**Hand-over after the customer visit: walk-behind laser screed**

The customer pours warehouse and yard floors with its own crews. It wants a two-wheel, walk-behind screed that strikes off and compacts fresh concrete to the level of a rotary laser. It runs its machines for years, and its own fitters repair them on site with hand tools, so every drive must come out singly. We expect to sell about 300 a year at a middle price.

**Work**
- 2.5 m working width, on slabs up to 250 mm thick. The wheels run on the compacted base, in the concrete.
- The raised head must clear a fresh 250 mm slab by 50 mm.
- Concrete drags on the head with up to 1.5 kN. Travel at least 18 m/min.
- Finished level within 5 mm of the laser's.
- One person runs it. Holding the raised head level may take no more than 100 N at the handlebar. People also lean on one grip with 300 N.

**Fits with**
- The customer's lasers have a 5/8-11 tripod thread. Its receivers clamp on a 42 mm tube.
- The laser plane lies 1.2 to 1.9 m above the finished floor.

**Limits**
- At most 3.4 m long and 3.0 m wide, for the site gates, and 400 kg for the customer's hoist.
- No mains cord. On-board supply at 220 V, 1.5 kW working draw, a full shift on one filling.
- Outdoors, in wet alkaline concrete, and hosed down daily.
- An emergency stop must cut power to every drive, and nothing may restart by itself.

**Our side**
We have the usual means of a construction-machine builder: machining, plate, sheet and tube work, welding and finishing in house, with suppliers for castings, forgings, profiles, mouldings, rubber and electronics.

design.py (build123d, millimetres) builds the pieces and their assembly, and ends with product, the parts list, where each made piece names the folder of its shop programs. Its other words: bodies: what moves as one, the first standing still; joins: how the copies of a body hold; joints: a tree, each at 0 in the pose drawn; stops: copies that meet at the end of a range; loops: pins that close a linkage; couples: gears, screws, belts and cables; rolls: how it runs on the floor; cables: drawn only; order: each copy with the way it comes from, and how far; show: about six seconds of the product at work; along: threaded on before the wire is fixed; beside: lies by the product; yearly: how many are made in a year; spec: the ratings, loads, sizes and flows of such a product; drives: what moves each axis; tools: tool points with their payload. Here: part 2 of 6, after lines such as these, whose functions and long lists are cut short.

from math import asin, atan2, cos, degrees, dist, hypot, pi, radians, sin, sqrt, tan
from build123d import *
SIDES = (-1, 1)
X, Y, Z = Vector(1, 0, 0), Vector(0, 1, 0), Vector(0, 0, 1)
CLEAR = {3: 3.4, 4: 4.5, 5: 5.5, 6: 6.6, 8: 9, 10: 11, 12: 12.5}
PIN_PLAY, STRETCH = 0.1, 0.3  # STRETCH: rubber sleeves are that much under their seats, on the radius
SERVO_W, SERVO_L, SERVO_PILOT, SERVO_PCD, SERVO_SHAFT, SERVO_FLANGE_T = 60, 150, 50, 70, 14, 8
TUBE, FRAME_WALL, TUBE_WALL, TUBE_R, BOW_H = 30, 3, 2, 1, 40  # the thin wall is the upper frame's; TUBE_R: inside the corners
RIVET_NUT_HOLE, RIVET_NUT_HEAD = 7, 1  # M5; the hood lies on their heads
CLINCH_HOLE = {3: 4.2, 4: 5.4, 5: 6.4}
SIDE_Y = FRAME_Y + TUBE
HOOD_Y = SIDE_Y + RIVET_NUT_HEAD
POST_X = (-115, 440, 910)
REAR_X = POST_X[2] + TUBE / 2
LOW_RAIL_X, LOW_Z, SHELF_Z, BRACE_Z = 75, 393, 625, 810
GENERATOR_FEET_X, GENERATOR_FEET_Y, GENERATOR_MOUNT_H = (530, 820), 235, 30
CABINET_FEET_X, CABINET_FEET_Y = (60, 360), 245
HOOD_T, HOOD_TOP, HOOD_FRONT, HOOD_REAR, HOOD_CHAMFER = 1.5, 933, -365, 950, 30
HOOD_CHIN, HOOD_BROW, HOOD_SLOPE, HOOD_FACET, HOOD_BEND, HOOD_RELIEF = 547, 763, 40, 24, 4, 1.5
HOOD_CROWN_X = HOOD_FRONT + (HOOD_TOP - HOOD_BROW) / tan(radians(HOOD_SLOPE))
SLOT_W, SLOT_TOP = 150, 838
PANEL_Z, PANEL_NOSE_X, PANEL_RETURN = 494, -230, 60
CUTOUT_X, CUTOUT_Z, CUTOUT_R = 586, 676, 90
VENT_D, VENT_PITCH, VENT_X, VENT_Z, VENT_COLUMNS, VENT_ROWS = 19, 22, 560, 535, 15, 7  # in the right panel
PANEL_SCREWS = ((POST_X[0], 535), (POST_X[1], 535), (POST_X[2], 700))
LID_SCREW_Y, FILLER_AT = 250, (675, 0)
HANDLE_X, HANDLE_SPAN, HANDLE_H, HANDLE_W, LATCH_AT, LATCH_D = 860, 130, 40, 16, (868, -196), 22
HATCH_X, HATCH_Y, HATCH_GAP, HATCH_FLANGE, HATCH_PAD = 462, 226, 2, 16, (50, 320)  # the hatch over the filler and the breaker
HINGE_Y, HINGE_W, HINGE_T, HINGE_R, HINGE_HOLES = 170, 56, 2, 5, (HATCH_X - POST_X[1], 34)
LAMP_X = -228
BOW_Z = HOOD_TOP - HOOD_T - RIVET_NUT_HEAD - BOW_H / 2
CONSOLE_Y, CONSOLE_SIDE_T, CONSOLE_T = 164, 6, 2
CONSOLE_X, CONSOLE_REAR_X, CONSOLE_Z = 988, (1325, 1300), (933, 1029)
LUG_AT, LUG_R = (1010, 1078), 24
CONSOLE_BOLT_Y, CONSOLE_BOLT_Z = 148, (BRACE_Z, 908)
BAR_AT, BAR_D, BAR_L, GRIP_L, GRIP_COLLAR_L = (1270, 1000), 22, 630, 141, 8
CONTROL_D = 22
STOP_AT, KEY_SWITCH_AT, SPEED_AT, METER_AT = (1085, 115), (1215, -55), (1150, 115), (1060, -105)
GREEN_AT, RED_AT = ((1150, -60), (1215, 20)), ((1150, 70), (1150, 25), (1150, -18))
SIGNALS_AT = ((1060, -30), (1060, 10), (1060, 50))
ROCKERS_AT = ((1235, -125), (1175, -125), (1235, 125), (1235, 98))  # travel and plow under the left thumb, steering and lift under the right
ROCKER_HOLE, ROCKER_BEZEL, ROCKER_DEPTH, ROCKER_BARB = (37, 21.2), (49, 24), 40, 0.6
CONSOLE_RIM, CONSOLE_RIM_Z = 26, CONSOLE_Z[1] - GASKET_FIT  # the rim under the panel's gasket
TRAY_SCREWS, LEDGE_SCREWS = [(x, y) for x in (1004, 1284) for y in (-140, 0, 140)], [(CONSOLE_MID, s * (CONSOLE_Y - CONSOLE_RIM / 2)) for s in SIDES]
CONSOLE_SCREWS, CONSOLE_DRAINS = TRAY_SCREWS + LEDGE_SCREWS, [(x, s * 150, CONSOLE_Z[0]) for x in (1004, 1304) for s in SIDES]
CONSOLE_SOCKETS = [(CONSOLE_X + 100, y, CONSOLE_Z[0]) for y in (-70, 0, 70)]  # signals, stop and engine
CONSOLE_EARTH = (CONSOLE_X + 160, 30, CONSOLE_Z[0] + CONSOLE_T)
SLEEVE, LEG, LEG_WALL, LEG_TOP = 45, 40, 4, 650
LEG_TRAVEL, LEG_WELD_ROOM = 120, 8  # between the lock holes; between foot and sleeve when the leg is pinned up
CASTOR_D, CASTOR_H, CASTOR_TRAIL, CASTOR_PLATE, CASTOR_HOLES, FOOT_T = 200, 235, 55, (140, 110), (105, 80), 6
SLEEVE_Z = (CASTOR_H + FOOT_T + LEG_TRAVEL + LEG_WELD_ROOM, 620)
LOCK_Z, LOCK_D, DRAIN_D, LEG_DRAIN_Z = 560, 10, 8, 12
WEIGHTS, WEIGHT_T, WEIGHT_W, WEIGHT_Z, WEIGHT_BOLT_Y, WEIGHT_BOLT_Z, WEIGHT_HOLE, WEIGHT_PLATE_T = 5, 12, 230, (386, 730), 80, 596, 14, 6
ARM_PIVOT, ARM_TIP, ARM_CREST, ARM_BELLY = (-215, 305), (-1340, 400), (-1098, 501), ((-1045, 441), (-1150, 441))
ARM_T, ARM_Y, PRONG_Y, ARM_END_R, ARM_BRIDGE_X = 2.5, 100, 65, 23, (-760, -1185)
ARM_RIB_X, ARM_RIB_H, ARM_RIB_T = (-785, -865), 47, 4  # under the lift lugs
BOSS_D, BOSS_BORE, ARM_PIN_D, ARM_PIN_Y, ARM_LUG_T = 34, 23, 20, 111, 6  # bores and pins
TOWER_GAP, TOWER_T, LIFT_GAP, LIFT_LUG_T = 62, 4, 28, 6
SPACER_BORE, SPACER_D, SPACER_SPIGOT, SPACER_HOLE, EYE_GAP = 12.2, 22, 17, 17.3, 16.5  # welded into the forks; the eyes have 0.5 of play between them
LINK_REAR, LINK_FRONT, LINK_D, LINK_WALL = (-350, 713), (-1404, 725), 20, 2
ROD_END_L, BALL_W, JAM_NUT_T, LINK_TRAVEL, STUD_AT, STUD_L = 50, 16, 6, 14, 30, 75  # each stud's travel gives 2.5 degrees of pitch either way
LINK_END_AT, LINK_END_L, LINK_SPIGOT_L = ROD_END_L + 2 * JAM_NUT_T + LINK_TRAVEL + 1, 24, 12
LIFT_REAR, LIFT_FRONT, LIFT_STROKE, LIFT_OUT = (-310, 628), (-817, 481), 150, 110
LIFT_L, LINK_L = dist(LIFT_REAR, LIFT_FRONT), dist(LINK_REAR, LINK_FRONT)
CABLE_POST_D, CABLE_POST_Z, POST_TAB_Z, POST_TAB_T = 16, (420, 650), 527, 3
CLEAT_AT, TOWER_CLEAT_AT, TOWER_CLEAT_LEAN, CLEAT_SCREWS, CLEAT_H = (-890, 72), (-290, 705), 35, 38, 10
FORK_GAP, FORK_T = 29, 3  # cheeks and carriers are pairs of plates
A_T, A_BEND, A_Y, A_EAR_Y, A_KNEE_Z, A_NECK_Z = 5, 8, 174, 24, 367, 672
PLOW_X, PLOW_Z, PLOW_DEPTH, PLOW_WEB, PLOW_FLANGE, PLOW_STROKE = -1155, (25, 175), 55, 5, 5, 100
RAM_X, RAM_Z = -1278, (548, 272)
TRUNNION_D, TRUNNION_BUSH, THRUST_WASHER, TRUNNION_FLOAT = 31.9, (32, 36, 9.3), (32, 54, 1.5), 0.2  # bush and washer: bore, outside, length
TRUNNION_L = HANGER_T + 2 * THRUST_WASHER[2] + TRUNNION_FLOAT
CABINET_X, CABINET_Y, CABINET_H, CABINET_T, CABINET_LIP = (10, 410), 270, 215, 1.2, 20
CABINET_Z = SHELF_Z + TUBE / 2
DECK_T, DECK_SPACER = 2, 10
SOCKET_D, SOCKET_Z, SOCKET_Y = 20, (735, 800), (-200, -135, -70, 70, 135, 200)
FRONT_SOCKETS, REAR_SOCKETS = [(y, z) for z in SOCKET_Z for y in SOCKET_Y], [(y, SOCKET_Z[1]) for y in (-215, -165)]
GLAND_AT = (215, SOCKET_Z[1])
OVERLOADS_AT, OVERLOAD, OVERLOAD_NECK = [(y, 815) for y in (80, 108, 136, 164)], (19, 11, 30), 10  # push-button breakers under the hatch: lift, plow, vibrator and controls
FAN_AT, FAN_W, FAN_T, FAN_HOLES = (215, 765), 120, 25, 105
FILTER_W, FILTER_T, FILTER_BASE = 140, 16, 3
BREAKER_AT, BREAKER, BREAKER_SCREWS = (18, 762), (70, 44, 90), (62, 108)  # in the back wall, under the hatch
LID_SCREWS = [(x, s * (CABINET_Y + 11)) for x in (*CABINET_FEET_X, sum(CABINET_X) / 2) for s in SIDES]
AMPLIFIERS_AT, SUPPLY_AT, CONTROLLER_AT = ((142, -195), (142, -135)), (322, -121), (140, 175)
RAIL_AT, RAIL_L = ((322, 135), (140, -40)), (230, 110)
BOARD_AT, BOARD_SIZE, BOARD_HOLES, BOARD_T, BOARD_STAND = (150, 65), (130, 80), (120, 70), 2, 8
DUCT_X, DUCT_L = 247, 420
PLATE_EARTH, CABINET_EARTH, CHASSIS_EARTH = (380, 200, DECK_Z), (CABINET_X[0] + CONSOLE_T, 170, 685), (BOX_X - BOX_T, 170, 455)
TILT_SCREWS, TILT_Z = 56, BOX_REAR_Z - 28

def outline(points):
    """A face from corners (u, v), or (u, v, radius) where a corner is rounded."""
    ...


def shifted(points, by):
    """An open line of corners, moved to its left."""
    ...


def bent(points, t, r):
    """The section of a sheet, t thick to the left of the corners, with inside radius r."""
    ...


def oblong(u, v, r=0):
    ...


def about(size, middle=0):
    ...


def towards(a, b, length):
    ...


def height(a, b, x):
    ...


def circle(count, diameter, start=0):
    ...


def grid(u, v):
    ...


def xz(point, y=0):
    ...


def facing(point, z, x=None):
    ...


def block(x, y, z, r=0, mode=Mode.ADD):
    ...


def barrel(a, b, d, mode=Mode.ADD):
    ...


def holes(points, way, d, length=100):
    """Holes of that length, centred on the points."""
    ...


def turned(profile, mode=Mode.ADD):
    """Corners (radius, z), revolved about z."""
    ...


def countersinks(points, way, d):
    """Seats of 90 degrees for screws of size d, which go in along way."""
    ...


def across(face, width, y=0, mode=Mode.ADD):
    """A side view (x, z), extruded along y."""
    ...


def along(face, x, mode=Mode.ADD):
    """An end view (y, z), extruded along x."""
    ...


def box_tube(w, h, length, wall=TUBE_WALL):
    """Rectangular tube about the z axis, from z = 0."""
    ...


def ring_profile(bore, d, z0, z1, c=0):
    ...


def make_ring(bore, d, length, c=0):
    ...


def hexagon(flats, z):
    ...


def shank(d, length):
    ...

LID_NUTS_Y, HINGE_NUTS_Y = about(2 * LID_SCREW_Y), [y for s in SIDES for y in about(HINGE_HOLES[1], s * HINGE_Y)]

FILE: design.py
def make_servo_rotor():
    r = SERVO_SHAFT / 2
    with BuildPart() as rotor:
        turned([(0, -30), (r, -30), (r, 14.1), (16, 14.1), (16, 85.9), (r, 85.9), (r, 118), (0, 118)])
    return rotor.part


# ---------------------------------------------------------------- castor

LEG_Z = CASTOR_H + FOOT_T
LEG_STOP_Z = SLEEVE_Z[1] + 6.5


def make_castor_sleeve():
    with BuildPart() as sleeve:
        box_tube(SLEEVE, SLEEVE, SLEEVE_Z[1] - SLEEVE_Z[0])
        holes([(0, 0, LOCK_Z - SLEEVE_Z[0])], Y, LOCK_D + 0.2)
    return sleeve.part


def make_castor_leg():
    with BuildPart() as leg:
        box_tube(LEG, LEG, LEG_TOP - LEG_Z, LEG_WALL)
        holes([(0, 0, LOCK_Z - LEG_Z - drop) for drop in (0, LEG_TRAVEL)], Y, LOCK_D + 0.2)
        holes([(0, LEG / 2, LEG_STOP_Z - LEG_Z)], Y, CLEAR[8], 12)
        holes([(LEG / 2, 0, LEG_DRAIN_Z)], X, DRAIN_D, 12)
    return leg.part


def make_castor_foot(t=FOOT_T):
    with BuildPart() as foot:
        block(about(CASTOR_PLATE[0]), about(CASTOR_PLATE[1]), (0, t), 10)
        holes([(x, y, 0) for x, y in grid(*CASTOR_HOLES)], Z, CLEAR[10])
        holes([(0, 0, 0)], Z, 20)
    return foot.part


def make_castor_plate():
    with BuildPart() as plate:
        block(about(CASTOR_PLATE[0]), about(CASTOR_PLATE[1]), (-4, 0), 10)
        turned([(0, -4), (43, -4), (43, -17.9), (10, -17.9), (10, -24.1), (16, -24.1), (16, -28), (0, -28)])
        holes([(x, y, 0) for x, y in grid(*CASTOR_HOLES)], Z, CLEAR[10])
    return plate.part


CASTOR_AXLE = (CASTOR_TRAIL, CASTOR_D / 2 - CASTOR_H)


def make_castor_fork():
    x, z = CASTOR_AXLE
    with BuildPart() as fork:
        across(outline([(-38, -18), (-38, -50, 20), (x - 8, z - 18, 12), (x + 24, z - 18, 14), (38, -60, 20), (38, -18)]), 68)
        block((-60, 100), about(60), (z - 30, -24), mode=Mode.SUBTRACT)
        holes([(0, 0, -20)], Z, 20.1, 12)
        barrel((x, -40, z), (x, 40, z), 12)
    return fork.part


def make_castor_wheel():
    r = CASTOR_D / 2
    with BuildPart() as wheel:
        turned([(6.05, -29.8), (20, -29.8), (24, -8), (r - 24, -8), (r - 20, -25), (r, -25, 8), (r, 25, 8), (r - 20, 25), (r - 24, 8), (24, 8), (20, 29.8), (6.05, 29.8)])
    return wheel.part


def make_lock_pin():
    with BuildPart() as pin:
        shank(LOCK_D, 59.6)
        barrel((0, 0, 0), (0, 0, 8), 14)
        block(about(40), about(15), (4, 19), 5)
    return pin.part


WEIGHT_BOLTS = [(0, y, WEIGHT_BOLT_Z) for y in about(2 * WEIGHT_BOLT_Y)]


def make_weight_plate():
    with BuildPart() as plate:
        along(oblong(about(WEIGHT_W), (WEIGHT_Z[0], SLEEVE_Z[1] - 4), 12), (-WEIGHT_PLATE_T, 0))
        holes(WEIGHT_BOLTS, X, CLEAR[12])
    return plate.part


def make_trim_weight():
    with BuildPart() as weight:
        along(oblong(about(WEIGHT_W), WEIGHT_Z, 12), (0, WEIGHT_T))
        along(oblong(about(100), about(30, WEIGHT_Z[1] - 38), 14), (0, WEIGHT_T), Mode.SUBTRACT)  # hand hole
        holes(WEIGHT_BOLTS, X, WEIGHT_HOLE)
    return weight.part


# ---------------------------------------------------------------- hood

HOOD_CORNERS = [(HOOD_FRONT, HOOD_CHIN), (HOOD_FRONT, HOOD_BROW), (HOOD_CROWN_X, HOOD_TOP), (HOOD_REAR, HOOD_TOP)]
# Each rounded corner is two shallow bends, so that the chamfer strips can follow it
HOOD_LINE = [HOOD_CORNERS[0], *[towards(HOOD_CORNERS[k], HOOD_CORNERS[k + s], HOOD_FACET) for k in (1, 2) for s in SIDES], HOOD_CORNERS[3]]
SLOPE_UP = Vector(cos(radians(HOOD_SLOPE)), 0, sin(radians(HOOD_SLOPE)))
SLOPE_OUT = SLOPE_UP.cross(Y)
LAMP_AT = Vector(LAMP_X, 0, height(HOOD_CORNERS[1], HOOD_CORNERS[2], LAMP_X))
LAMP_CABLE_AT = LAMP_AT + SLOPE_UP * 30 - Y * 32


def make_hood_lid():
    outer, fold, slant = HOOD_BEND + HOOD_T, radians(45), (HOOD_CHAMFER - 1.5) * sqrt(2)
    setback = outer * tan(fold / 2)
    edge = HOOD_Y + HOOD_T - HOOD_CHAMFER + 1.5
    ways = [(xz(b) - xz(a)).normalized() for a, b in zip(HOOD_LINE, HOOD_LINE[1:])]
    mitres = [0, *(tan(radians(a.get_angle(b)) / 2) for a, b in zip(ways, ways[1:])), 0]
    with BuildPart() as lid:
        across(bent(HOOD_LINE, -HOOD_T, outer), 2 * (edge - setback - HOOD_RELIEF))
        for k, way in enumerate(ways):
            out, run = way.cross(Y), dist(HOOD_LINE[k], HOOD_LINE[k + 1])
            first, last = (outer * m + HOOD_RELIEF * bool(m) for m in mitres[k:k + 2])
            lead, tail = (max(e, (HOOD_CHAMFER - 0.5) * m + 0.5 * bool(m)) for e, m in zip((first, last), mitres[k:k + 2]))
            for s in SIDES:
                start = xz(HOOD_LINE[k], s * edge)
                down, normal = (Y * s - out).normalized(), (Y * s + out).normalized()
                hinge = start - Y * s * setback - out * outer
                root = Plane(origin=start - Y * s * setback, x_dir=way, z_dir=way.cross(-out)) * oblong((first, run - last), (0, HOOD_T))
                extrude(root, amount=HOOD_RELIEF, dir=Y * -s)
                revolve(root, Axis(hinge, out.cross(Y * s)), degrees(fold))
                strip = Plane(origin=start, x_dir=way, z_dir=way.cross(down))
                extrude(strip * outline([(first, setback), (run - last, setback), (run - tail, slant), (lead, slant)]), amount=HOOD_T, dir=-normal)
        top = (SLOT_TOP - HOOD_BROW) / SLOPE_UP.Z
        slope = Plane(origin=xz(HOOD_CORNERS[1]), x_dir=SLOPE_UP, z_dir=SLOPE_OUT)
        extrude(slope * outline([(-300, -SLOT_W / 2), (top, -SLOT_W / 2, 70), (top, SLOT_W / 2, 70), (-300, SLOT_W / 2)]), amount=200, both=True, mode=Mode.SUBTRACT)
        holes([LAMP_AT], SLOPE_OUT, CLEAR[8], 10)
        holes([LAMP_CABLE_AT], SLOPE_OUT, 8, 10)
        block((HATCH_X - HATCH_GAP / 2, HOOD_REAR + 10), about(2 * (HATCH_Y + HATCH_GAP)), about(10, HOOD_TOP), 3, Mode.SUBTRACT)
        holes([(x, y, HOOD_TOP) for x in POST_X for y in LID_NUTS_Y] + [(POST_X[1], y, HOOD_TOP) for y in HINGE_NUTS_Y], Z, 6.5, 10)
    return lid.part


HATCH_HINGE_SCREWS = [(HATCH_X + HINGE_HOLES[0], y) for y in HINGE_NUTS_Y]


def make_hatch():
    """It lies flush in the lid. Flanges stiffen it between the bows, and its tail rests on the rear bow."""
    low, flanged = HOOD_TOP - HATCH_FLANGE, (HATCH_X + HATCH_GAP / 2, POST_X[2] - TUBE / 2 - 5)
    with BuildPart() as hatch:
        along(bent([(HATCH_Y, low), (HATCH_Y, HOOD_TOP), (-HATCH_Y, HOOD_TOP), (-HATCH_Y, low)], HOOD_T, 2), flanged)
        block((flanged[1], HOOD_REAR), about(2 * (HATCH_Y - HOOD_T - 3)), (HOOD_TOP - HOOD_T, HOOD_TOP))
        fillet(hatch.edges().filter_by(Axis.Z).group_by(Axis.X)[-1], 5)
        holes([(*p, HOOD_TOP) for p in HATCH_HINGE_SCREWS] + [(HANDLE_X, y, HOOD_TOP) for y in about(HANDLE_SPAN)], Z, CLEAR[5], 10)
        holes([(*LATCH_AT, HOOD_TOP)], Z, LATCH_D + 0.3, 10)
    return hatch.part


def make_hatch_pad():
    """Stuck on the rear bow and folded over its front edge, so that it doesn't peel."""
    with BuildPart() as pad:
        across(bent([(-TUBE / 2, -HATCH_PAD[0] / 2), (-TUBE / 2, 0), ((HATCH_PAD[0] - TUBE) / 2, 0)], RIVET_NUT_HEAD, FRAME_WALL + TUBE_R), HATCH_PAD[1])
    return pad.part


def seam(inset, radius):
    """The line where lid and side panel meet, from the chin to the rear."""
    chin, brow, crown, rear = shifted(HOOD_CORNERS, -HOOD_CHAMFER - inset)
    return [chin, (*brow, radius - inset), (*crown, radius - inset), rear]


def make_side_panel(side):
    line, y = seam(3, 45), side * (HOOD_Y + HOOD_T)
    rear = [(HOOD_REAR + 5, CUTOUT_Z), (CUTOUT_X, CUTOUT_Z, CUTOUT_R), (CUTOUT_X, PANEL_Z, 8)] if side < 0 else [(HOOD_REAR + 5, PANEL_Z)]
    with BuildPart() as panel:
        plan = [(HOOD_FRONT, y), (HOOD_REAR, y), (HOOD_REAR, y - side * PANEL_RETURN)]
        extrude(bent(plan[::-side], HOOD_T, 2), amount=HOOD_TOP)
        across(outline([*line[:3], (HOOD_REAR + 5, line[3][1]), *rear, (PANEL_NOSE_X, PANEL_Z, 20)]), 4 * SIDE_Y, mode=Mode.INTERSECT)
        holes([xz(p, y) for p in PANEL_SCREWS], Y, 6.5, 10)
        if side > 0:
            holes([(VENT_X + VENT_PITCH * i, y, VENT_Z + VENT_PITCH * (2 * j + i % 2)) for i in range(VENT_COLUMNS) for j in range(VENT_ROWS - i % 2)], Y, VENT_D, 10)
    return panel.part


def make_left_panel():
    return make_side_panel(-1)


def make_right_panel():
    return make_side_panel(1)


def make_edge_trim():
    def band(a, b):
        outer, inner = seam(a, 45), seam(b, 45)
        return outline([*outer[:3], (HOOD_REAR - 5, outer[3][1]), (HOOD_REAR - 5, inner[3][1]), *inner[2::-1]])

    with BuildPart() as trim:
        across(band(0.5, 9), HOOD_T + 4)
        across(band(3, 12), HOOD_T, mode=Mode.SUBTRACT)
    return trim.part


def make_lid_handle():
    with BuildPart() as handle:
        along(bent([(HANDLE_SPAN / 2 + 6, 0), (HANDLE_SPAN / 2 + 6, HANDLE_H), (-HANDLE_SPAN / 2 - 6, HANDLE_H), (-HANDLE_SPAN / 2 - 6, 0)], 12, 8), about(HANDLE_W))
        holes([(0, y, 0) for y in about(HANDLE_SPAN)], Z, 5, 24)
    return handle.part


def make_hinge_leaf(side):
    """Half of a torque hinge. The fixed leaf (-1) has the outer knuckles and the pin, which the moving leaf's knuckle grips."""
    (reach, span), middle = HINGE_HOLES, HINGE_W / 2
    with BuildPart() as leaf:
        block(sorted((side * (HINGE_R + 1), side * (reach + 8))), about(HINGE_W), (0, HINGE_T))
        for y in [about(middle - 0.2)] if side > 0 else [about(middle / 2, s * 0.75 * middle) for s in SIDES]:
            block(sorted((0, side * (HINGE_R + 1))), y, (0, HINGE_T))
            barrel((0, y[0], HINGE_R), (0, y[1], HINGE_R), 2 * HINGE_R - 0.4)
        barrel((0, -middle, HINGE_R), (0, middle, HINGE_R), 5, Mode.SUBTRACT if side > 0 else Mode.ADD)
        holes([(side * reach, y, 0) for y in about(span)], Z, CLEAR[5])
    return leaf.part


LATCH_GRIP, LATCH_TONGUE_T = HOOD_TOP - BOW_Z + BOW_H / 2, 4


def make_latch_housing():
    with BuildPart() as housing:
        turned([(5.05, -30), (LATCH_D / 2, -30), (LATCH_D / 2, 0), (14, 0), (14, 3), (12, 5), (5.05, 5)])
    return housing.part


def make_latch_knob():
    """Wing knob and spindle; a square on its end drives the tongue."""
    with BuildPart() as knob:
        turned([(0, -LATCH_GRIP), (7, -LATCH_GRIP), (7, -30.1), (5, -30.1), (5, 5), (9, 5), (7, 16), (0, 16)])
        block(about(30), about(8), (14, 32), 3)
        block(about(8), about(8), (-LATCH_GRIP - LATCH_TONGUE_T + 0.3, -LATCH_GRIP))
        holes([(0, 0, -LATCH_GRIP)], Z, 5, 22)
    return knob.part


def make_latch_tongue():
    with BuildPart() as tongue:
        block((-10, 45), about(19), (-LATCH_TONGUE_T, 0), 6)
        block(about(8), about(8), (-LATCH_TONGUE_T, 0), mode=Mode.SUBTRACT)
    return tongue.part


LAMP_BODY = ((-56, -12), 110, (8, 68))


def make_lamp_body():
    """The origin lies on the slope of the lid, where its foot is screwed."""
    x, w, z = LAMP_BODY
    with BuildPart() as body:
        along(oblong(about(w), z, 8), x)
        along(oblong(about(w - 10), (z[0] + 5, z[1] - 5), 4), (x[0], x[0] + 4), Mode.SUBTRACT)
        for y in range(-40, 41, 16):
            block((x[1], x[1] + 10), about(3, y), (z[0] + 18, z[1] - 5))
        barrel((0, 0, 0), SLOPE_OUT * 26, 30)
        holes([(0, 0, 0)], SLOPE_OUT, 8, 28)
    return body.part


def make_lamp_lens():
    x, w, z = LAMP_BODY
    with BuildPart() as lens:
        along(oblong(about(w - 10), (z[0] + 5, z[1] - 5), 4), (x[0], x[0] + 4))
        holes([(x[0], y, sum(z) / 2 + s * 12) for y in (-36, -12, 12, 36) for s in SIDES], X, 17, 5)
    return lens.part


# ---------------------------------------------------------------- console


def make_console_side():
    (x, z), low = LUG_AT, BRACE_Z - 25
    with BuildPart() as side:
        across(outline([
            (REAR_X, low), (x - 20, low, 10), (x + 50, CONSOLE_Z[0] - 2, 30), (CONSOLE_REAR_X[0] + 4, CONSOLE_Z[0] - 2, 4), (CONSOLE_REAR_X[1] + 3, CONSOLE_Z[1] + 2, 4),
            (x + LUG_R, CONSOLE_Z[1] + 2, 8), (x + LUG_R, z + LUG_R, LUG_R - 1), (x - LUG_R, z + LUG_R, LUG_R - 1), (x - LUG_R, CONSOLE_Z[0] - 8, 8), (REAR_X, CONSOLE_Z[0] - 8)]), CONSOLE_SIDE_T)
        holes([xz(LUG_AT)], Y, 22)
        holes([xz(BAR_AT)], Y, BAR_D + 0.4)
    return side.part


def make_console_back():
    with BuildPart() as back:
        along(oblong(about(2 * CONSOLE_Y), (BRACE_Z - 25, CONSOLE_Z[0] - 8)), (0, CONSOLE_SIDE_T))
        along(oblong(about(2 * CONSOLE_Y - 70), (BRACE_Z + 30, CONSOLE_BOLT_Z[1] - 30), 15), (0, CONSOLE_SIDE_T), Mode.SUBTRACT)
        holes([(0, s * CONSOLE_BOLT_Y, z) for z in CONSOLE_BOLT_Z for s in SIDES], X, CLEAR[8])
    return back.part


def make_console_tray():
    low, top = CONSOLE_Z[0], CONSOLE_RIM_Z
    with BuildPart() as tray:
        across(bent([(CONSOLE_X + CONSOLE_RIM, top), (CONSOLE_X, top), (CONSOLE_X, low), (CONSOLE_REAR_X[0], low), (CONSOLE_REAR_X[1], top), (CONSOLE_REAR_X[1] - CONSOLE_RIM, top)], CONSOLE_T, 2), 2 * CONSOLE_Y)
        holes([(x, y, top) for x, y in TRAY_SCREWS], Z, CLINCH_HOLE[4], 10)
        holes(CONSOLE_DRAINS, Z, 5, 10)
        holes(CONSOLE_SOCKETS, Z, SOCKET_D + 0.3, 10)
        holes([CONSOLE_EARTH], Z, CLEAR[5], 10)
    return tray.part


def make_console_ledge():
    """It closes the tray's rim along a side plate."""
    with BuildPart() as ledge:
        block(about(CONSOLE_REAR_X[1] - CONSOLE_X - 2 * CONSOLE_RIM - 0.6), about(CONSOLE_RIM), (-CONSOLE_T, 0))
        holes([(0, 0, 0)], Z, CLINCH_HOLE[4])
    return ledge.part


CONTROLS_AT = [STOP_AT, KEY_SWITCH_AT, SPEED_AT, METER_AT, *GREEN_AT, *RED_AT, *SIGNALS_AT]


def make_console_panel():
    with BuildPart() as panel:
        block((CONSOLE_X, CONSOLE_REAR_X[1]), about(2 * CONSOLE_Y - 2), (0, CONSOLE_T), 3)
        holes([(x, y, 0) for x, y in CONTROLS_AT], Z, CONTROL_D + 0.3)
        holes([(x, y, 0) for x, y in CONSOLE_SCREWS], Z, CLEAR[4])
        for x, y in ROCKERS_AT:
            block(about(ROCKER_HOLE[0], x), about(ROCKER_HOLE[1], y), (0, CONSOLE_T), 0.5, Mode.SUBTRACT)
    return panel.part


def make_handlebar():
    return make_ring(BAR_D - 2 * TUBE_WALL, BAR_D, BAR_L)


def make_grip():
    r = BAR_D / 2
    with BuildPart() as grip:
        turned([(r - STRETCH, GRIP_COLLAR_L), (r + 4, GRIP_COLLAR_L), (r + 4.5, GRIP_L - 30), (r - STRETCH, GRIP_L - 30)])
    return grip.part


def make_grip_collar():
    return make_ring(BAR_D, BAR_D + 12, GRIP_COLLAR_L, 1)


def make_grip_end():
    r = BAR_D / 2
    with BuildPart() as end:
        turned([(r, GRIP_L - 30), (r + 6, GRIP_L - 30), (r + 6, GRIP_L + 4, 5), (0, GRIP_L + 4), (0, GRIP_L), (r, GRIP_L)])
    return end.part


CONTROL_DEPTH = 47
CONTROL_HEADS = {
    "stop": [(14.75, 0), (14.75, 11), (9, 12), (9, 20), (20, 21), (20, 36, 4), (0, 39)],
    "button": [(14.75, 0), (14.75, 9), (11.25, 9), (11.25, 13, 1), (0, 13)],
    "switch": [(14.75, 0), (14.75, 9), (0, 9)],
    "knob": [(14.75, 0), (14.75, 3), (11, 4), (10, 18, 2), (0, 18)],
    "signal": [(14, 0), (14, 4), (11, 5), (11, 11, 4), (0, 11)],
    "meter": [(26, 0), (26, 8, 2), (22, 8), (22, 6), (0, 6)],
}


def make_control(kind):
    """A panel device for a 22.3 mm hole, with its terminals at the bottom."""
    with BuildPart() as control:
        shank(CONTROL_D, CONTROL_DEPTH)
        turned([(0, 0), *CONTROL_HEADS[kind]])
        if kind == "switch":
            block(about(26), about(6), (9, 20), 2)
    return control.part


def make_rocker():
    """It snaps into the panel by a sprung arm at each end; its terminals are at the bottom."""
    (length, w), end = ROCKER_BEZEL, ROCKER_HOLE[0] / 2
    with BuildPart() as rocker:
        block(about(2 * end - 8), about(ROCKER_HOLE[1] - 0.5), (-ROCKER_DEPTH, 0), 1)
        block(about(length), about(w), (0, 3), 3)
        across(outline([(2 - length / 2, 3), (length / 2 - 2, 3), (length / 2 - 2, 8, 2), (0, 15, 30), (2 - length / 2, 8, 2)]), w - 3)
        arm = [(end - 4, -20), (end - 0.2, -20), (end - 0.2, -6), (end + ROCKER_BARB, -CONSOLE_T - 0.2), (end - 0.2, -CONSOLE_T - 0.2), (end - 0.2, -0.5), (end - 1.4, -0.5), (end - 1.4, -17), (end - 4, -17)]
        for s in SIDES:
            across(outline([(s * x, z) for x, z in arm]), 12)
    return rocker.part


PLUG_L, SOCKET_L, GLAND_L, CORD_D = 46, 14, 26, 9


def make_socket():
    with BuildPart() as socket:
        shank(SOCKET_D, SOCKET_L)
        turned([(0, 0), (12, 0), (12, 2.5), (10, 2.5), (10, 10), (0, 10)])
    return socket.part


def make_plug():
    with BuildPart() as plug:
        turned([(10, 4), (12, 4), (12, 16), (9, 17), (9, 34), (7, 36), (7, PLUG_L), (0, PLUG_L), (0, 10), (10, 10)])
    return plug.part


def make_cord_gland():
    with BuildPart() as gland:
        shank(SOCKET_D, SOCKET_L)
        turned([(0, 0), (10, 0), (10, GLAND_L, 4), (0, GLAND_L)])
        for z in ((0, 5), (10, 20)):
            hexagon(24, z)
        holes([(0, 0, 0)], Z, CORD_D)
    return gland.part


# ---------------------------------------------------------------- generator: recoil starter on the left

GENERATOR_Z = LOW_Z + TUBE / 2
CRADLE_X, CRADLE_Y, CRADLE_Z, CRADLE_D = (482, 868), 275, (GENERATOR_Z + 24, 835), 22
CRANK = (748, 536)
GENERATOR_OUTLET = (CRADLE_X[0] + 12, 215, 715)
GENERATOR_FEET = [(x, s * GENERATOR_FEET_Y) for x in GENERATOR_FEET_X for s in SIDES]
GENERATOR_FOOT_Z, TANK_TOP = GENERATOR_Z + GENERATOR_MOUNT_H, CRADLE_Z[1] - 5
NECK_D, NECK_H, SPILL_TRAY_D, SPILL_DRAIN = 60, 36, 150, (0, -92, 7)
# The tail pipe leads the exhaust out between the right panel and the low rail
EXHAUST_AT, EXHAUST_SCREWS, EXHAUST_FLANGE_T = (585, 150, 570), 54, 4
PIPE_D, PIPE_WALL, PIPE_R, PIPE_ANGLE, PIPE_RUNS = 28, 1.5, 56, 60, (46, 74, 46)
PIPE_SLANT = PIPE_RUNS[1] + 2 * PIPE_R * tan(radians(PIPE_ANGLE / 2))
PIPE_MOUTH = Vector(EXHAUST_AT) + Y * (PIPE_RUNS[0] + PIPE_SLANT - PIPE_RUNS[1] + PIPE_RUNS[2]) + Y.rotate(Axis.X, -PIPE_ANGLE) * PIPE_SLANT


def make_generator_cradle():
    with BuildPart() as cradle:
        for s in SIDES:
            loop = (Plane.XZ.offset(-s * CRADLE_Y) * oblong(CRADLE_X, CRADLE_Z, 65)).outer_wire()
            with BuildSketch(Plane(origin=loop @ 0, z_dir=loop % 0)):
                Circle(CRADLE_D / 2)
            sweep(path=loop)
        for x in (CRADLE_X[0] + 90, CRADLE_X[1] - 90):
            block(about(40, x), about(2 * CRADLE_Y), (CRADLE_Z[0] - 8, CRADLE_Z[0] + 2))
            block(about(20, x), about(2 * CRADLE_Y), (CRADLE_Z[1] - 5, CRADLE_Z[1] + 5))
        for x in GENERATOR_FEET_X:
            for s in SIDES:
                block(about(40, x), sorted((s * (GENERATOR_FEET_Y - 20), s * (CRADLE_Y + 2))), (GENERATOR_FOOT_Z, GENERATOR_FOOT_Z + 10))
        holes([(*p, GENERATOR_FOOT_Z) for p in GENERATOR_FEET], Z, 8, 30)
    return cradle.part


def make_engine():
    x, z = CRANK
    with BuildPart() as engine:
        block((x - 100, x + 75), (-180, -30), (CRADLE_Z[0] + 2, z + 95), 15)
        head = Plane(origin=(x, -105, z), x_dir=Y, z_dir=(-cos(radians(25)), 0, sin(radians(25))))
        extrude(head * oblong(about(80), about(80), 10), amount=225)
        for k in range(8):
            extrude(head.offset(115 + 11 * k) * oblong(about(112), about(108), 12), amount=4)
    return engine.part


def make_recoil_starter():
    with BuildPart() as cover:
        turned([(0, 0), (96, 0), (96, 34, 10), (80, 38), (76, 72, 12), (30, 74), (0, 74)])
        with Locations((0, 0, 74)):
            with PolarLocations(54, 16):
                Box(26, 7, 8, mode=Mode.SUBTRACT)
    return cover.part


def make_alternator():
    with BuildPart() as alternator:
        turned([(0, 0), (92, 0), (92, 40), (84, 44), (84, 200), (90, 204), (90, 265, 12), (0, 265)])
    return alternator.part


def make_silencer():
    x, y, z = EXHAUST_AT
    with BuildPart() as silencer:
        across(oblong(about(100, x), (470, 630), 45), 170, y - 85)
        barrel((x, -20, 600), (x, -49, 600), 28)
        holes([EXHAUST_AT], Y, 22, 80)
        holes([(u, y, z) for u in about(EXHAUST_SCREWS, x)], Y, 6, 24)
    return silencer.part


def make_heat_shield():
    """It stands on the silencer, between it and the tank, the outlets and the cabinet."""
    x, y, _ = EXHAUST_AT
    with BuildPart() as shield:
        across(bent([(x - 68, 480), (x - 68, 650), (x + 68, 650)], 1, 12), 230, y - 70)
        for v in about(120, y - 85):
            barrel((x, v, 630), (x, v, 650), 10)
    return shield.part


def make_tail_pipe():
    """From the silencer's face along +y, with two bends that set it lower."""
    with BuildPart() as pipe:
        with BuildLine() as way:
            at, heading = Vector(), Y
            for run, turn in zip(PIPE_RUNS, (-PIPE_ANGLE, PIPE_ANGLE, 0)):
                at = Line(at, at + heading * run) @ 1
                if turn:
                    chord = heading.rotate(Axis.X, turn / 2) * (2 * PIPE_R * sin(radians(PIPE_ANGLE / 2)))
                    TangentArc(at, at + chord, tangent=heading)
                    at, heading = at + chord, heading.rotate(Axis.X, turn)
        with BuildSketch(Plane.XZ):
            Circle(PIPE_D / 2)
            Circle(PIPE_D / 2 - PIPE_WALL, mode=Mode.SUBTRACT)
        sweep(path=way.line)
    return pipe.part


def make_tail_pipe_flange():
    with BuildPart() as flange:
        across(oblong(about(EXHAUST_SCREWS + 20), about(PIPE_D + 16), 16), EXHAUST_FLANGE_T, EXHAUST_FLANGE_T / 2)
        holes([(0, 0, 0)], Y, PIPE_D + 0.3)
        holes([(x, 0, 0) for x in about(EXHAUST_SCREWS)], Y, CLEAR[6])
    return flange.part


def make_fuel_tank():
    with BuildPart() as tank:
        block((CRADLE_X[0] + 40, CRADLE_X[1] - 20), about(480), (TANK_TOP - 120, TANK_TOP), 50)
        fillet(tank.edges().group_by(Axis.Z)[0], 25)
        barrel((*FILLER_AT, TANK_TOP), (*FILLER_AT, TANK_TOP + NECK_H + 14), NECK_D)
    return tank.part


def make_fuel_cap():
    with BuildPart() as cap:
        turned([(NECK_D / 2, 0), (45, 0), (45, 26, 4), (0, 26), (0, 14), (NECK_D / 2, 14)])
        holes([(x, y, 0) for x, y in circle(8, 104)], Z, 24)
    return cap.part


def make_spill_tray():
    """A rubber cup round the filler neck; its hose drains on the side away from the silencer."""
    a, b, (_, y, z) = NECK_D / 2 - STRETCH, SPILL_TRAY_D / 2, SPILL_DRAIN
    with BuildPart() as tray:
        turned([(a, 0), (b, 0), (b, 26), (b - 3, 26), (b - 3, 3), (a + 3, 3), (a + 3, 18), (a, 18)])
        barrel((0, 2 - b, z), (0, y, z), 10)
        barrel((0, 6 - b, z), (0, y, z), 7, Mode.SUBTRACT)
    return tray.part


def make_generator_panel():
    x, y, z = GENERATOR_OUTLET
    with BuildPart() as panel:
        block((x + 16, CRADLE_X[0] + 40), (-100, 250), (z - 45, z + 75))
        for outlet in (y, y - 60):
            barrel((x, outlet, z), (x + 16, outlet, z), 44)
            barrel((x, outlet, z), (x + 14, outlet, z), 36, Mode.SUBTRACT)
        block((x + 10, x + 16), about(50, 20), about(45, z + 20))
    return panel.part


def make_mains_plug():
    """It goes into its outlet along -z; the cord leaves along +x."""
    with BuildPart() as plug:
        turned([(0, -14), (17.5, -14), (18.02, -13), (18.02, 0), (20, 0), (20, 28, 6), (0, 28)])
        barrel((0, 0, 15), (35, 0, 15), 16)
    return plug.part


# ---------------------------------------------------------------- cabinet

CABINET_TOP = CABINET_Z + CABINET_H
CABINET_BOLTS = [(x, s * CABINET_FEET_Y) for x in CABINET_FEET_X for s in SIDES]


def make_cabinet_shell():
    y, lip = CABINET_Y, CABINET_Y + CABINET_LIP
    top = CABINET_TOP - CABINET_T
    with BuildPart() as shell:
        along(bent([(-lip, top), (-y, top), (-y, CABINET_Z), (y, CABINET_Z), (y, top), (lip, top)], CABINET_T, 1.5), CABINET_X)
        holes([(*p, CABINET_Z) for p in CABINET_BOLTS], Z, CLEAR[6], 10)
        holes([(*p, top) for p in LID_SCREWS], Z, CLINCH_HOLE[4], 10)
        for s, d in zip(SIDES, (CLINCH_HOLE[4], CLEAR[4])):
            holes([(FAN_AT[0] + u, s * y, FAN_AT[1] + v) for u, v in grid(FAN_HOLES, FAN_HOLES)], Y, d, 10)
        for k in range(-4, 5):
            half = sqrt(56**2 - (11 * k) ** 2)
            across(oblong(about(2 * half, FAN_AT[0]), about(7, FAN_AT[1] + 11 * k), 3), 2 * lip, mode=Mode.SUBTRACT)
    return shell.part


def make_cabinet_wall(sockets, earth=(), breaker=()):
    inner = CABINET_Y - CABINET_T
    with BuildPart() as wall:
        along(outline([(-inner, CABINET_Z + CABINET_T, 2), (inner, CABINET_Z + CABINET_T, 2), (inner, CABINET_TOP), (-inner, CABINET_TOP)]), (0, CONSOLE_T))
        holes([(0, y, z) for y, z in sockets], X, SOCKET_D + 0.3)
        if earth:
            holes([(0, *earth)], X, CLEAR[5])
        if breaker:
            y, z = breaker
            along(oblong(about(BREAKER[1] + 1, y), about(BREAKER[2] + 1, z), 2), (0, CONSOLE_T), Mode.SUBTRACT)
            holes([(0, y + u, z + v) for u, v in grid(*BREAKER_SCREWS)], X, CLINCH_HOLE[4])
            holes([(0, *p) for p in OVERLOADS_AT], X, OVERLOAD_NECK + 0.4)
    return wall.part


def make_bulkhead():
    return make_cabinet_wall(FRONT_SOCKETS, CABINET_EARTH[1:])


def make_cabinet_back():
    return make_cabinet_wall([*REAR_SOCKETS, GLAND_AT], breaker=BREAKER_AT)


def make_cabinet_lid():
    a, b = CABINET_X[0] - 6, CABINET_X[1] + 6
    with BuildPart() as lid:
        across(bent([(a, -15), (a, 0), (b, 0), (b, -15)], CABINET_T, 1.5), 2 * (CABINET_Y + CABINET_LIP))
        holes([(*p, 0) for p in LID_SCREWS], Z, 5, 10)
    return lid.part


# Devices that are screwed to the mounting plate from above: size, and the span of their two M4 screws
AMPLIFIER, SUPPLY, CONTROLLER, DUCT = ((150, 45, 160), (166, 0)), ((124, 225, 41), (0, 241)), ((140, 95, 55), (156, 0)), ((25, DUCT_L, 40), (0, 360))
DEVICE_FOOT_W, DEVICE_FOOT_T = 30, 2

DEVICES = [(AMPLIFIERS_AT[0], AMPLIFIER), (AMPLIFIERS_AT[1], AMPLIFIER), (SUPPLY_AT, SUPPLY), (CONTROLLER_AT, CONTROLLER), ((DUCT_X, 0), DUCT)]
DEVICE_SCREWS = [(x + s * u / 2, y + s * v / 2) for (x, y), (_, (u, v)) in DEVICES for s in SIDES]
RAIL_SCREWS = [(x, y + s * (length / 2 - 8)) for (x, y), length in zip(RAIL_AT, RAIL_L) for s in SIDES]
BOARD_SCREWS = [(BOARD_AT[0] + u, BOARD_AT[1] + v) for u, v in grid(*BOARD_HOLES)]


def make_mounting_plate():
    with BuildPart() as plate:
        block((CABINET_X[0] + 30, CABINET_X[1] - 18), about(2 * CABINET_Y - 24), (-DECK_T, 0), 6)
        holes([(*p, 0) for p in CABINET_BOLTS], Z, CLEAR[6])
        holes([(*p, 0) for p in DEVICE_SCREWS + RAIL_SCREWS], Z, CLINCH_HOLE[4])
        holes([(*p, 0) for p in BOARD_SCREWS], Z, CLINCH_HOLE[3])
        holes([(*PLATE_EARTH[:2], 0)], Z, CLEAR[5])
    return plate.part


def make_device(device, terminals=0):
    (w, d, h), (u, v) = device
    with BuildPart() as case:
        block(about(w), about(d), (0, h), 2)
        for k in range(terminals):
            block(about(w / terminals - 8, w * ((k + 0.5) / terminals - 0.5)), about(14), (h, h + 8))
        block(about(max(u + 14, DEVICE_FOOT_W)), about(max(v + 14, DEVICE_FOOT_W)), (0, DEVICE_FOOT_T), 3)
        holes([(s * u / 2, s * v / 2, 0) for s in SIDES], Z, 5, 16)
    return case.part


def make_wiring_duct():
    (w, length, h), (_, span) = DUCT
    with BuildPart() as duct:
        block(about(w), about(length), (0, h))
        block(about(w - 3), about(length), (DEVICE_FOOT_T, h), mode=Mode.SUBTRACT)
        with Locations((0, 0, h)):
            with GridLocations(0, 20, 1, 20):
                Box(w, 6, h, mode=Mode.SUBTRACT)
        holes([(0, y, 0) for y in about(span)], Z, 5, 20)
    return duct.part


def make_din_rail(length):
    """Top-hat rail 35 x 7.5, IEC 60715."""
    with BuildPart() as rail:
        across(outline([(-17.5, 7.5), (-17.5, 6.5), (-13.5, 6.5), (-13.5, 0), (13.5, 0), (13.5, 6.5), (17.5, 6.5), (17.5, 7.5), (12.5, 7.5), (12.5, 1), (-12.5, 1), (-12.5, 7.5)]), length)
        holes([(0, s * (length / 2 - 8), 0) for s in SIDES], Z, CLEAR[4])
    return rail.part


# Devices on the rails: length across the rail, width along it, height
SAFETY_RELAY, CONTACTOR, TERMINALS, PLC = (99, 22.5, 114), (78, 45, 86), (50, 80, 48), (90, 76, 82)


def make_rail_device(size):
    w, d, h = size
    with BuildPart() as device:
        across(outline([(-w / 2, 4), (w / 2, 4), (w / 2, 0.7 * h), (0.28 * w, 0.7 * h), (0.28 * w, h), (-0.28 * w, h), (-0.28 * w, 0.7 * h), (-w / 2, 0.7 * h)]), d)
        across(outline([(-16.5, 4), (16.5, 4), (16.5, 6.5), (17.5, 6.5), (17.5, 7.5), (-17.5, 7.5), (-17.5, 6.5), (-16.5, 6.5)]), d, mode=Mode.SUBTRACT)
    return device.part


EARTH_WASHER_T, LUG_T, LUG_BARREL, LUG_L = 0.6, 0.8, 4, 12


def make_earth_lug():
    """The wire leaves along +x."""
    with BuildPart() as lug:
        turned([(0, 0), (4.75, 0), (4.75, LUG_T), (0, LUG_T)])
        block((0, LUG_L - 4), about(3.4), (0, LUG_T))
        barrel((LUG_L - 5, 0, LUG_BARREL / 2 + 0.1), (LUG_L, 0, LUG_BARREL / 2 + 0.1), LUG_BARREL)
        holes([(0, 0, 0)], Z, 5.3)
    return lug.part


def make_toothed_washer():
    with BuildPart() as washer:
        turned(ring_profile(5.3, 10, 0, EARTH_WASHER_T))
        with PolarLocations(5, 8):
            Box(2.6, 1.4, 3, mode=Mode.SUBTRACT)
    return washer.part


def make_relay_board():
    with BuildPart() as board:
        block(about(BOARD_SIZE[0]), about(BOARD_SIZE[1]), (0, BOARD_T))
        holes([(u, v, 0) for u, v in grid(*BOARD_HOLES)], Z, 3.2)
    return board.part


def make_fan():
    with BuildPart() as fan:
        block(about(FAN_W), about(FAN_W), (0, FAN_T), 6)
        turned(ring_profile(42, 115, 0, FAN_T), Mode.SUBTRACT)
        with Locations((0, 0, FAN_T / 2)):
            with PolarLocations(39, 7):
                Box(40, 24, 1.5, rotation=(40, 0, 0))
        holes([(u, v, 0) for u, v in grid(FAN_HOLES, FAN_HOLES)], Z, 4)
    return fan.part


def make_filter_louvre():
    """It lies on the cabinet's side with its seal; the slats shed water toward -y."""
    inner, window = about(FILTER_W - 4), about(FAN_HOLES - 12)
    with BuildPart() as louvre:
        block(about(FILTER_W), about(FILTER_W), (0, FILTER_T), 6)
        block(inner, inner, (0, FILTER_T - 6), 4, Mode.SUBTRACT)
        for y in range(-50, 51, 10):
            along(outline([(y, FILTER_T - 6), (y + 8, FILTER_T - 6), (y + 2, FILTER_T), (y - 6, FILTER_T)]), window, Mode.SUBTRACT)
        for u, v in grid(FAN_HOLES, FAN_HOLES):
            barrel((u, v, 0), (u, v, FILTER_T), 11)
            barrel((u, v, FILTER_BASE), (u, v, FILTER_T), 8.4, Mode.SUBTRACT)
        holes([(u, v, 0) for u, v in grid(FAN_HOLES, FAN_HOLES)], Z, CLEAR[4])
    return louvre.part


def make_filter_mat():
    with BuildPart() as mat:
        block(about(FILTER_W - 4), about(FILTER_W - 4), (0, FILTER_T - 6), 4)
        holes([(u, v, 0) for u, v in grid(FAN_HOLES, FAN_HOLES)], Z, 11)
    return mat.part


def make_breaker():
    """In a flush housing, whose flange lies on the wall at x = 0; the toggle stands under a clear flap."""
    (depth, w, h), (u, v) = BREAKER, BREAKER_SCREWS
    with BuildPart() as breaker:
        along(oblong(about(w), about(h), 3), (-depth, 0))
        along(oblong(about(u + 14), about(v + 14), 5), (0, FILTER_BASE))
        block((FILTER_BASE, 10), about(36), about(45))
        block((10, 18), about(30), about(8, 8))
        holes([(0, *p) for p in grid(u, v)], X, CLEAR[4], 10)
    return breaker.part


def make_breaker_flap():
    with BuildPart() as flap:
        along(oblong(about(50), about(70), 5), (FILTER_BASE, 23))
        along(oblong(about(46), about(66), 3), (FILTER_BASE, 21), Mode.SUBTRACT)
    return flap.part


def make_overload_breaker():
    """Its shoulder lies on the inside of the wall, at z = 0; neck and button point out."""
    w, d, depth = OVERLOAD
    with BuildPart() as breaker:
        block(about(w), about(d), (-depth, 0), 1)
        turned([(0, 0), (OVERLOAD_NECK / 2, 0), (OVERLOAD_NECK / 2, 9), (3, 9), (3, 15, 1), (0, 15)])
    return breaker.part


def make_overload_boot():
    """A nut with a clear cap, through which the button is pressed."""
    with BuildPart() as boot:
        hexagon(14, (0, 5))
        turned([(0, 5), (6, 5), (6, 17, 3), (0, 17)])
        barrel((0, 0, 0), (0, 0, 15), OVERLOAD_NECK, Mode.SUBTRACT)
    return boot.part


def make_tilt_sensor():
    """It lies against the inside of the drive housing's rear wall, along +z."""
    with BuildPart() as sensor:
        block(about(46), about(70), (0, 30), 4)
        barrel((23, 0, 15), (40, 0, 15), 14)
        holes([(0, y, 0) for y in about(TILT_SCREWS)], Z, 5, 24)
    return sensor.part


# ---------------------------------------------------------------- lift arm and top link

ARM_TOP = [(ARM_PIVOT[0], ARM_PIVOT[1] + ARM_END_R), ARM_CREST, (ARM_TIP[0], ARM_TIP[1] + ARM_END_R)]
ARM_BOTTOM = [(ARM_PIVOT[0], ARM_PIVOT[1] - ARM_END_R), *ARM_BELLY, (ARM_TIP[0], ARM_TIP[1] - ARM_END_R)]
ARM_BACK = shifted(ARM_TOP, -ARM_T)


def make_arm_web():
    with BuildPart() as web:
        across(outline([ARM_TOP[0], (*ARM_CREST, 8), ARM_TOP[2], *ARM_BOTTOM[::-1]]), ARM_T)
        for (x, z), s in ((ARM_PIVOT, 1), (ARM_TIP, -1)):
            across(outline([(x, z - ARM_END_R), (x + s * ARM_END_R, z - ARM_END_R, ARM_END_R), (x + s * ARM_END_R, z + ARM_END_R, ARM_END_R), (x, z + ARM_END_R)]), ARM_T)
        holes([xz(ARM_PIVOT), xz(ARM_TIP)], Y, BOSS_D + 0.4)
    return web.part


ARM_UP = (xz(ARM_TOP[0]) - xz(ARM_CREST)).cross(Y).normalized()
ARM_CLEAT_PLACE = facing((*CLEAT_AT, height(*ARM_BACK[:2], CLEAT_AT[0])), ARM_UP, Y)


def make_arm_skin(line, nuts=()):
    """A skin to the left of the line: whole between the prongs' roots, forked at both ends."""
    line = [towards(line[0], line[1], 12), *line[1:-1], towards(line[-1], line[-2], 12)]
    with BuildPart() as skin:
        across(bent(line, ARM_T, 4), 2 * ARM_Y)
        for a, b in ((line[0], line[1]), (line[-1], line[-2])):
            root = min(ARM_BRIDGE_X, key=lambda x: abs(x - a[0]))
            reach = dist(a, (root, height(a, b, root)))
            face = Plane(origin=xz(a), x_dir=xz(b) - xz(a), z_dir=(xz(b) - xz(a)).cross(Y))
            extrude(face * outline([(-5, -PRONG_Y), (reach, -PRONG_Y, 25), (reach, PRONG_Y, 25), (-5, PRONG_Y)]), amount=10, both=True, mode=Mode.SUBTRACT)
        if nuts:
            with Locations(*nuts):
                Cylinder(CLINCH_HOLE[5] / 2, 4 * ARM_T, mode=Mode.SUBTRACT)
    return skin.part


def make_arm_top_skin():
    return make_arm_skin(ARM_TOP[::-1], [ARM_CLEAT_PLACE * Pos(u, 0) for u in about(CLEAT_SCREWS)])


def make_arm_bottom_skin():
    return make_arm_skin(ARM_BOTTOM)


def make_arm_rib():
    with BuildPart() as rib:
        block(about(2 * PRONG_Y), about(ARM_RIB_T), (-ARM_RIB_H, 0))
    return rib.part


BUSH_FLANGE_T, END_PLAY = 1.5, 0.5
PIVOT_TUBE_L = 2 * (ARM_PIN_Y - ARM_LUG_T - BUSH_FLANGE_T - END_PLAY)
TIP_BOSS_L = ARM_PIN_Y - PRONG_Y + 2
KNUCKLE_TUBE_L = 2 * (ARM_PIN_Y - TIP_BOSS_L - BUSH_FLANGE_T - END_PLAY)


def make_pivot_tube():
    return make_ring(BOSS_BORE, BOSS_D, PIVOT_TUBE_L, 0.5)


def make_knuckle_tube():
    return make_ring(BOSS_BORE, BOSS_D, KNUCKLE_TUBE_L, 0.5)


def make_tip_boss():
    return make_ring(ARM_PIN_D + PIN_PLAY, BOSS_D, TIP_BOSS_L, 0.5)


ARM_PIN_R, ARM_PIN_END = ARM_PIN_D / 2 - 0.025, ARM_PIN_Y + 7
ARM_PIN_GROOVE = (19, ARM_PIN_Y + 0.5, 1.3)  # DIN 471, 20 x 1.2


def shaft_groove(d, z, w):
    turned(ring_profile(d, d + 10, z, z + w), Mode.SUBTRACT)


def make_arm_pin():
    with BuildPart() as pin:
        Cylinder(ARM_PIN_R, 2 * ARM_PIN_END)
        chamfer(pin.edges().filter_by(GeomType.CIRCLE), 1)
        d, z, w = ARM_PIN_GROOVE
        for start in (z, -z - w):
            shaft_groove(d, start, w)
    return pin.part


def make_lift_lug():
    x, z = LIFT_FRONT
    foot = [(x + u, height(ARM_BACK[0], ARM_BACK[1], x + u)) for u in (-62, 45)]
    with BuildPart() as lug:
        across(outline([*foot, (x + 22, z + 24, 22), (x - 24, z + 24, 26)]), LIFT_LUG_T)
        holes([xz(LIFT_FRONT)], Y, 12 + PIN_PLAY)
    return lug.part


def make_cable_post():
    """A stanchion on the right prong; the head's cables slide in a loop at its top."""
    with BuildPart() as post:
        barrel((0, 0, 0), (0, 0, CABLE_POST_Z[1] - CABLE_POST_Z[0]), CABLE_POST_D)
    return post.part


def make_post_tab():
    with BuildPart() as tab:
        block(about(66), about(28), (0, POST_TAB_T), 8)
        holes([(0, 0, 0)], Z, CABLE_POST_D + 0.4)
    return tab.part


def make_cable_cleat():
    with BuildPart() as cleat:
        block(about(CLEAT_SCREWS + 14), about(14), (0, CLEAT_H), 4)
        across(outline([(-11.6, 0), (11.6, 0), (11.6, 7.2, 3), (-11.6, 7.2, 3)]), 14, mode=Mode.SUBTRACT)
        holes([(u, 0, 0) for u in about(CLEAT_SCREWS)], Z, CLEAR[5])
    return cleat.part


def make_link_tube():
    return make_ring(LINK_D - 2 * LINK_WALL, LINK_D, LINK_L - 2 * (LINK_END_AT + LINK_END_L))


def make_link_end():
    r, top = LINK_D / 2 - LINK_WALL - 0.1, LINK_END_L + LINK_SPIGOT_L
    with BuildPart() as end:
        turned([(6, 0), (LINK_D / 2, 0), (LINK_D / 2, LINK_END_L), (r, LINK_END_L), (r, top - 0.5), (r - 0.5, top), (6, top)])
        hexagon(19, (0, 14))
        holes([(0, 0, 0)], Z, 12)
    return end.part


def make_link_stud():
    with BuildPart() as stud:
        shank(12, STUD_L)
    return stud.part


TOWER_SPACER, EAR_SPACER = ((TOWER_GAP - EYE_GAP) / 2, TOWER_T), (A_EAR_Y - A_T - EYE_GAP / 2, A_T)  # length to the shoulder, and the plate


def spacer_outside(length, t):
    """From the tapered nose that leads the eye in, to the end of the spigot in the plate."""
    r, spigot = SPACER_D / 2, SPACER_SPIGOT / 2
    return [(spigot - 0.5, 0), (r, 2), (r, length), (spigot, length), (spigot, length + t - 0.4), (spigot - 0.4, length + t)]


def spacer_inside(length, t):
    r = SPACER_BORE / 2
    return [(r + 0.5, 0), (r, 0.5), (r, length + t - 0.5), (r + 0.5, length + t)]


def make_spacer(length, t):
    with BuildPart() as spacer:
        turned(spacer_outside(length, t) + spacer_inside(length, t)[::-1])
    return spacer.part


def make_tower_spacer():
    return make_spacer(*TOWER_SPACER)


def make_ear_spacer():
    return make_spacer(*EAR_SPACER)


TRUNNION_FLANGE_D, TRUNNION_END = THRUST_WASHER[1], TRUNNION_L + 5
TRUNNION_OUTSIDE = [(TRUNNION_D / 2 - 0.5, 0), (TRUNNION_D / 2, 0.5), (TRUNNION_D / 2, TRUNNION_L), (TRUNNION_FLANGE_D / 2, TRUNNION_L), (TRUNNION_FLANGE_D / 2, TRUNNION_END)]


def make_trunnion_sleeve():
    """Its screw clamps it to the swivel. The hanger turns between two thrust washers, which hold the plow's pitch; the flange lies in a grease pocket behind the blade."""
    with BuildPart() as sleeve:
        turned([(CLEAR[12] / 2, 0), *TRUNNION_OUTSIDE, (CLEAR[12] / 2, TRUNNION_END)])
        countersinks([(0, 0, TRUNNION_END)], -Z, 12)
    return sleeve.part


def make_trunnion_bush():
    """It turns on the sleeve, and rolls along the right hanger's slot."""
    return make_ring(*TRUNNION_BUSH)


# Linear actuators: the rear pin is the origin, the rod points to +z, the motor lies at +x
LIFT_UNIT = dict(pin=12, lug=BALL_W - 0.4, eye=LIFT_GAP - 1, gear=(26, 76), offset=52, w=50, tube=38, tube_end=352, rod=25, motor=46, motor_end=205, length=LIFT_L, stroke=LIFT_OUT)
PLOW_UNIT = dict(pin=10, lug=FORK_GAP - 1, eye=FORK_GAP - 1, gear=(19, 50), offset=42, w=42, tube=34, tube_end=203, rod=20, motor=38, motor_end=150, length=RAM_Z[0] - RAM_Z[1], stroke=PLOW_STROKE / 2, flutes=4)
SEAM_W, FLUTE_D = 1, 4


def make_actuator_housing(pin, lug, gear, offset, w, tube, tube_end, rod, flutes=0, **_):
    joint = about(SEAM_W, sum(gear) / 2)
    with BuildPart() as housing:
        block((-w / 2, offset + w / 2), about(w), gear, w / 2 - 4)
        fillet(housing.edges().group_by(Axis.Z)[0], 3)
        block((-w, offset + w), about(2 * w), joint, mode=Mode.SUBTRACT)  # the seam between the gearbox's halves
        block((SEAM_W - w / 2, offset + w / 2 - SEAM_W), about(w - 2 * SEAM_W), joint, w / 2 - 4 - SEAM_W)
        across(outline([(-pin, gear[0]), (-pin, -pin, pin - 0.5), (pin, -pin, pin - 0.5), (pin, gear[0])]), lug)
        block(about(tube), about(tube), (gear[1], tube_end), tube / 2 - 5)
        for p in circle(flutes, tube):
            barrel((*p, gear[1]), (*p, tube_end), FLUTE_D, Mode.SUBTRACT)
        holes([(0, 0, 0)], Y, pin + 0.2)
        barrel((0, 0, gear[0] + 4), (0, 0, tube_end), rod + 0.2, Mode.SUBTRACT)
    return housing.part


def make_actuator_motor(gear, offset, motor, motor_end, **_):
    with BuildPart() as can:
        barrel((offset, 0, gear[1]), (offset, 0, motor_end), motor)
        fillet(can.edges().group_by(Axis.Z)[-1], 4)
    return can.part
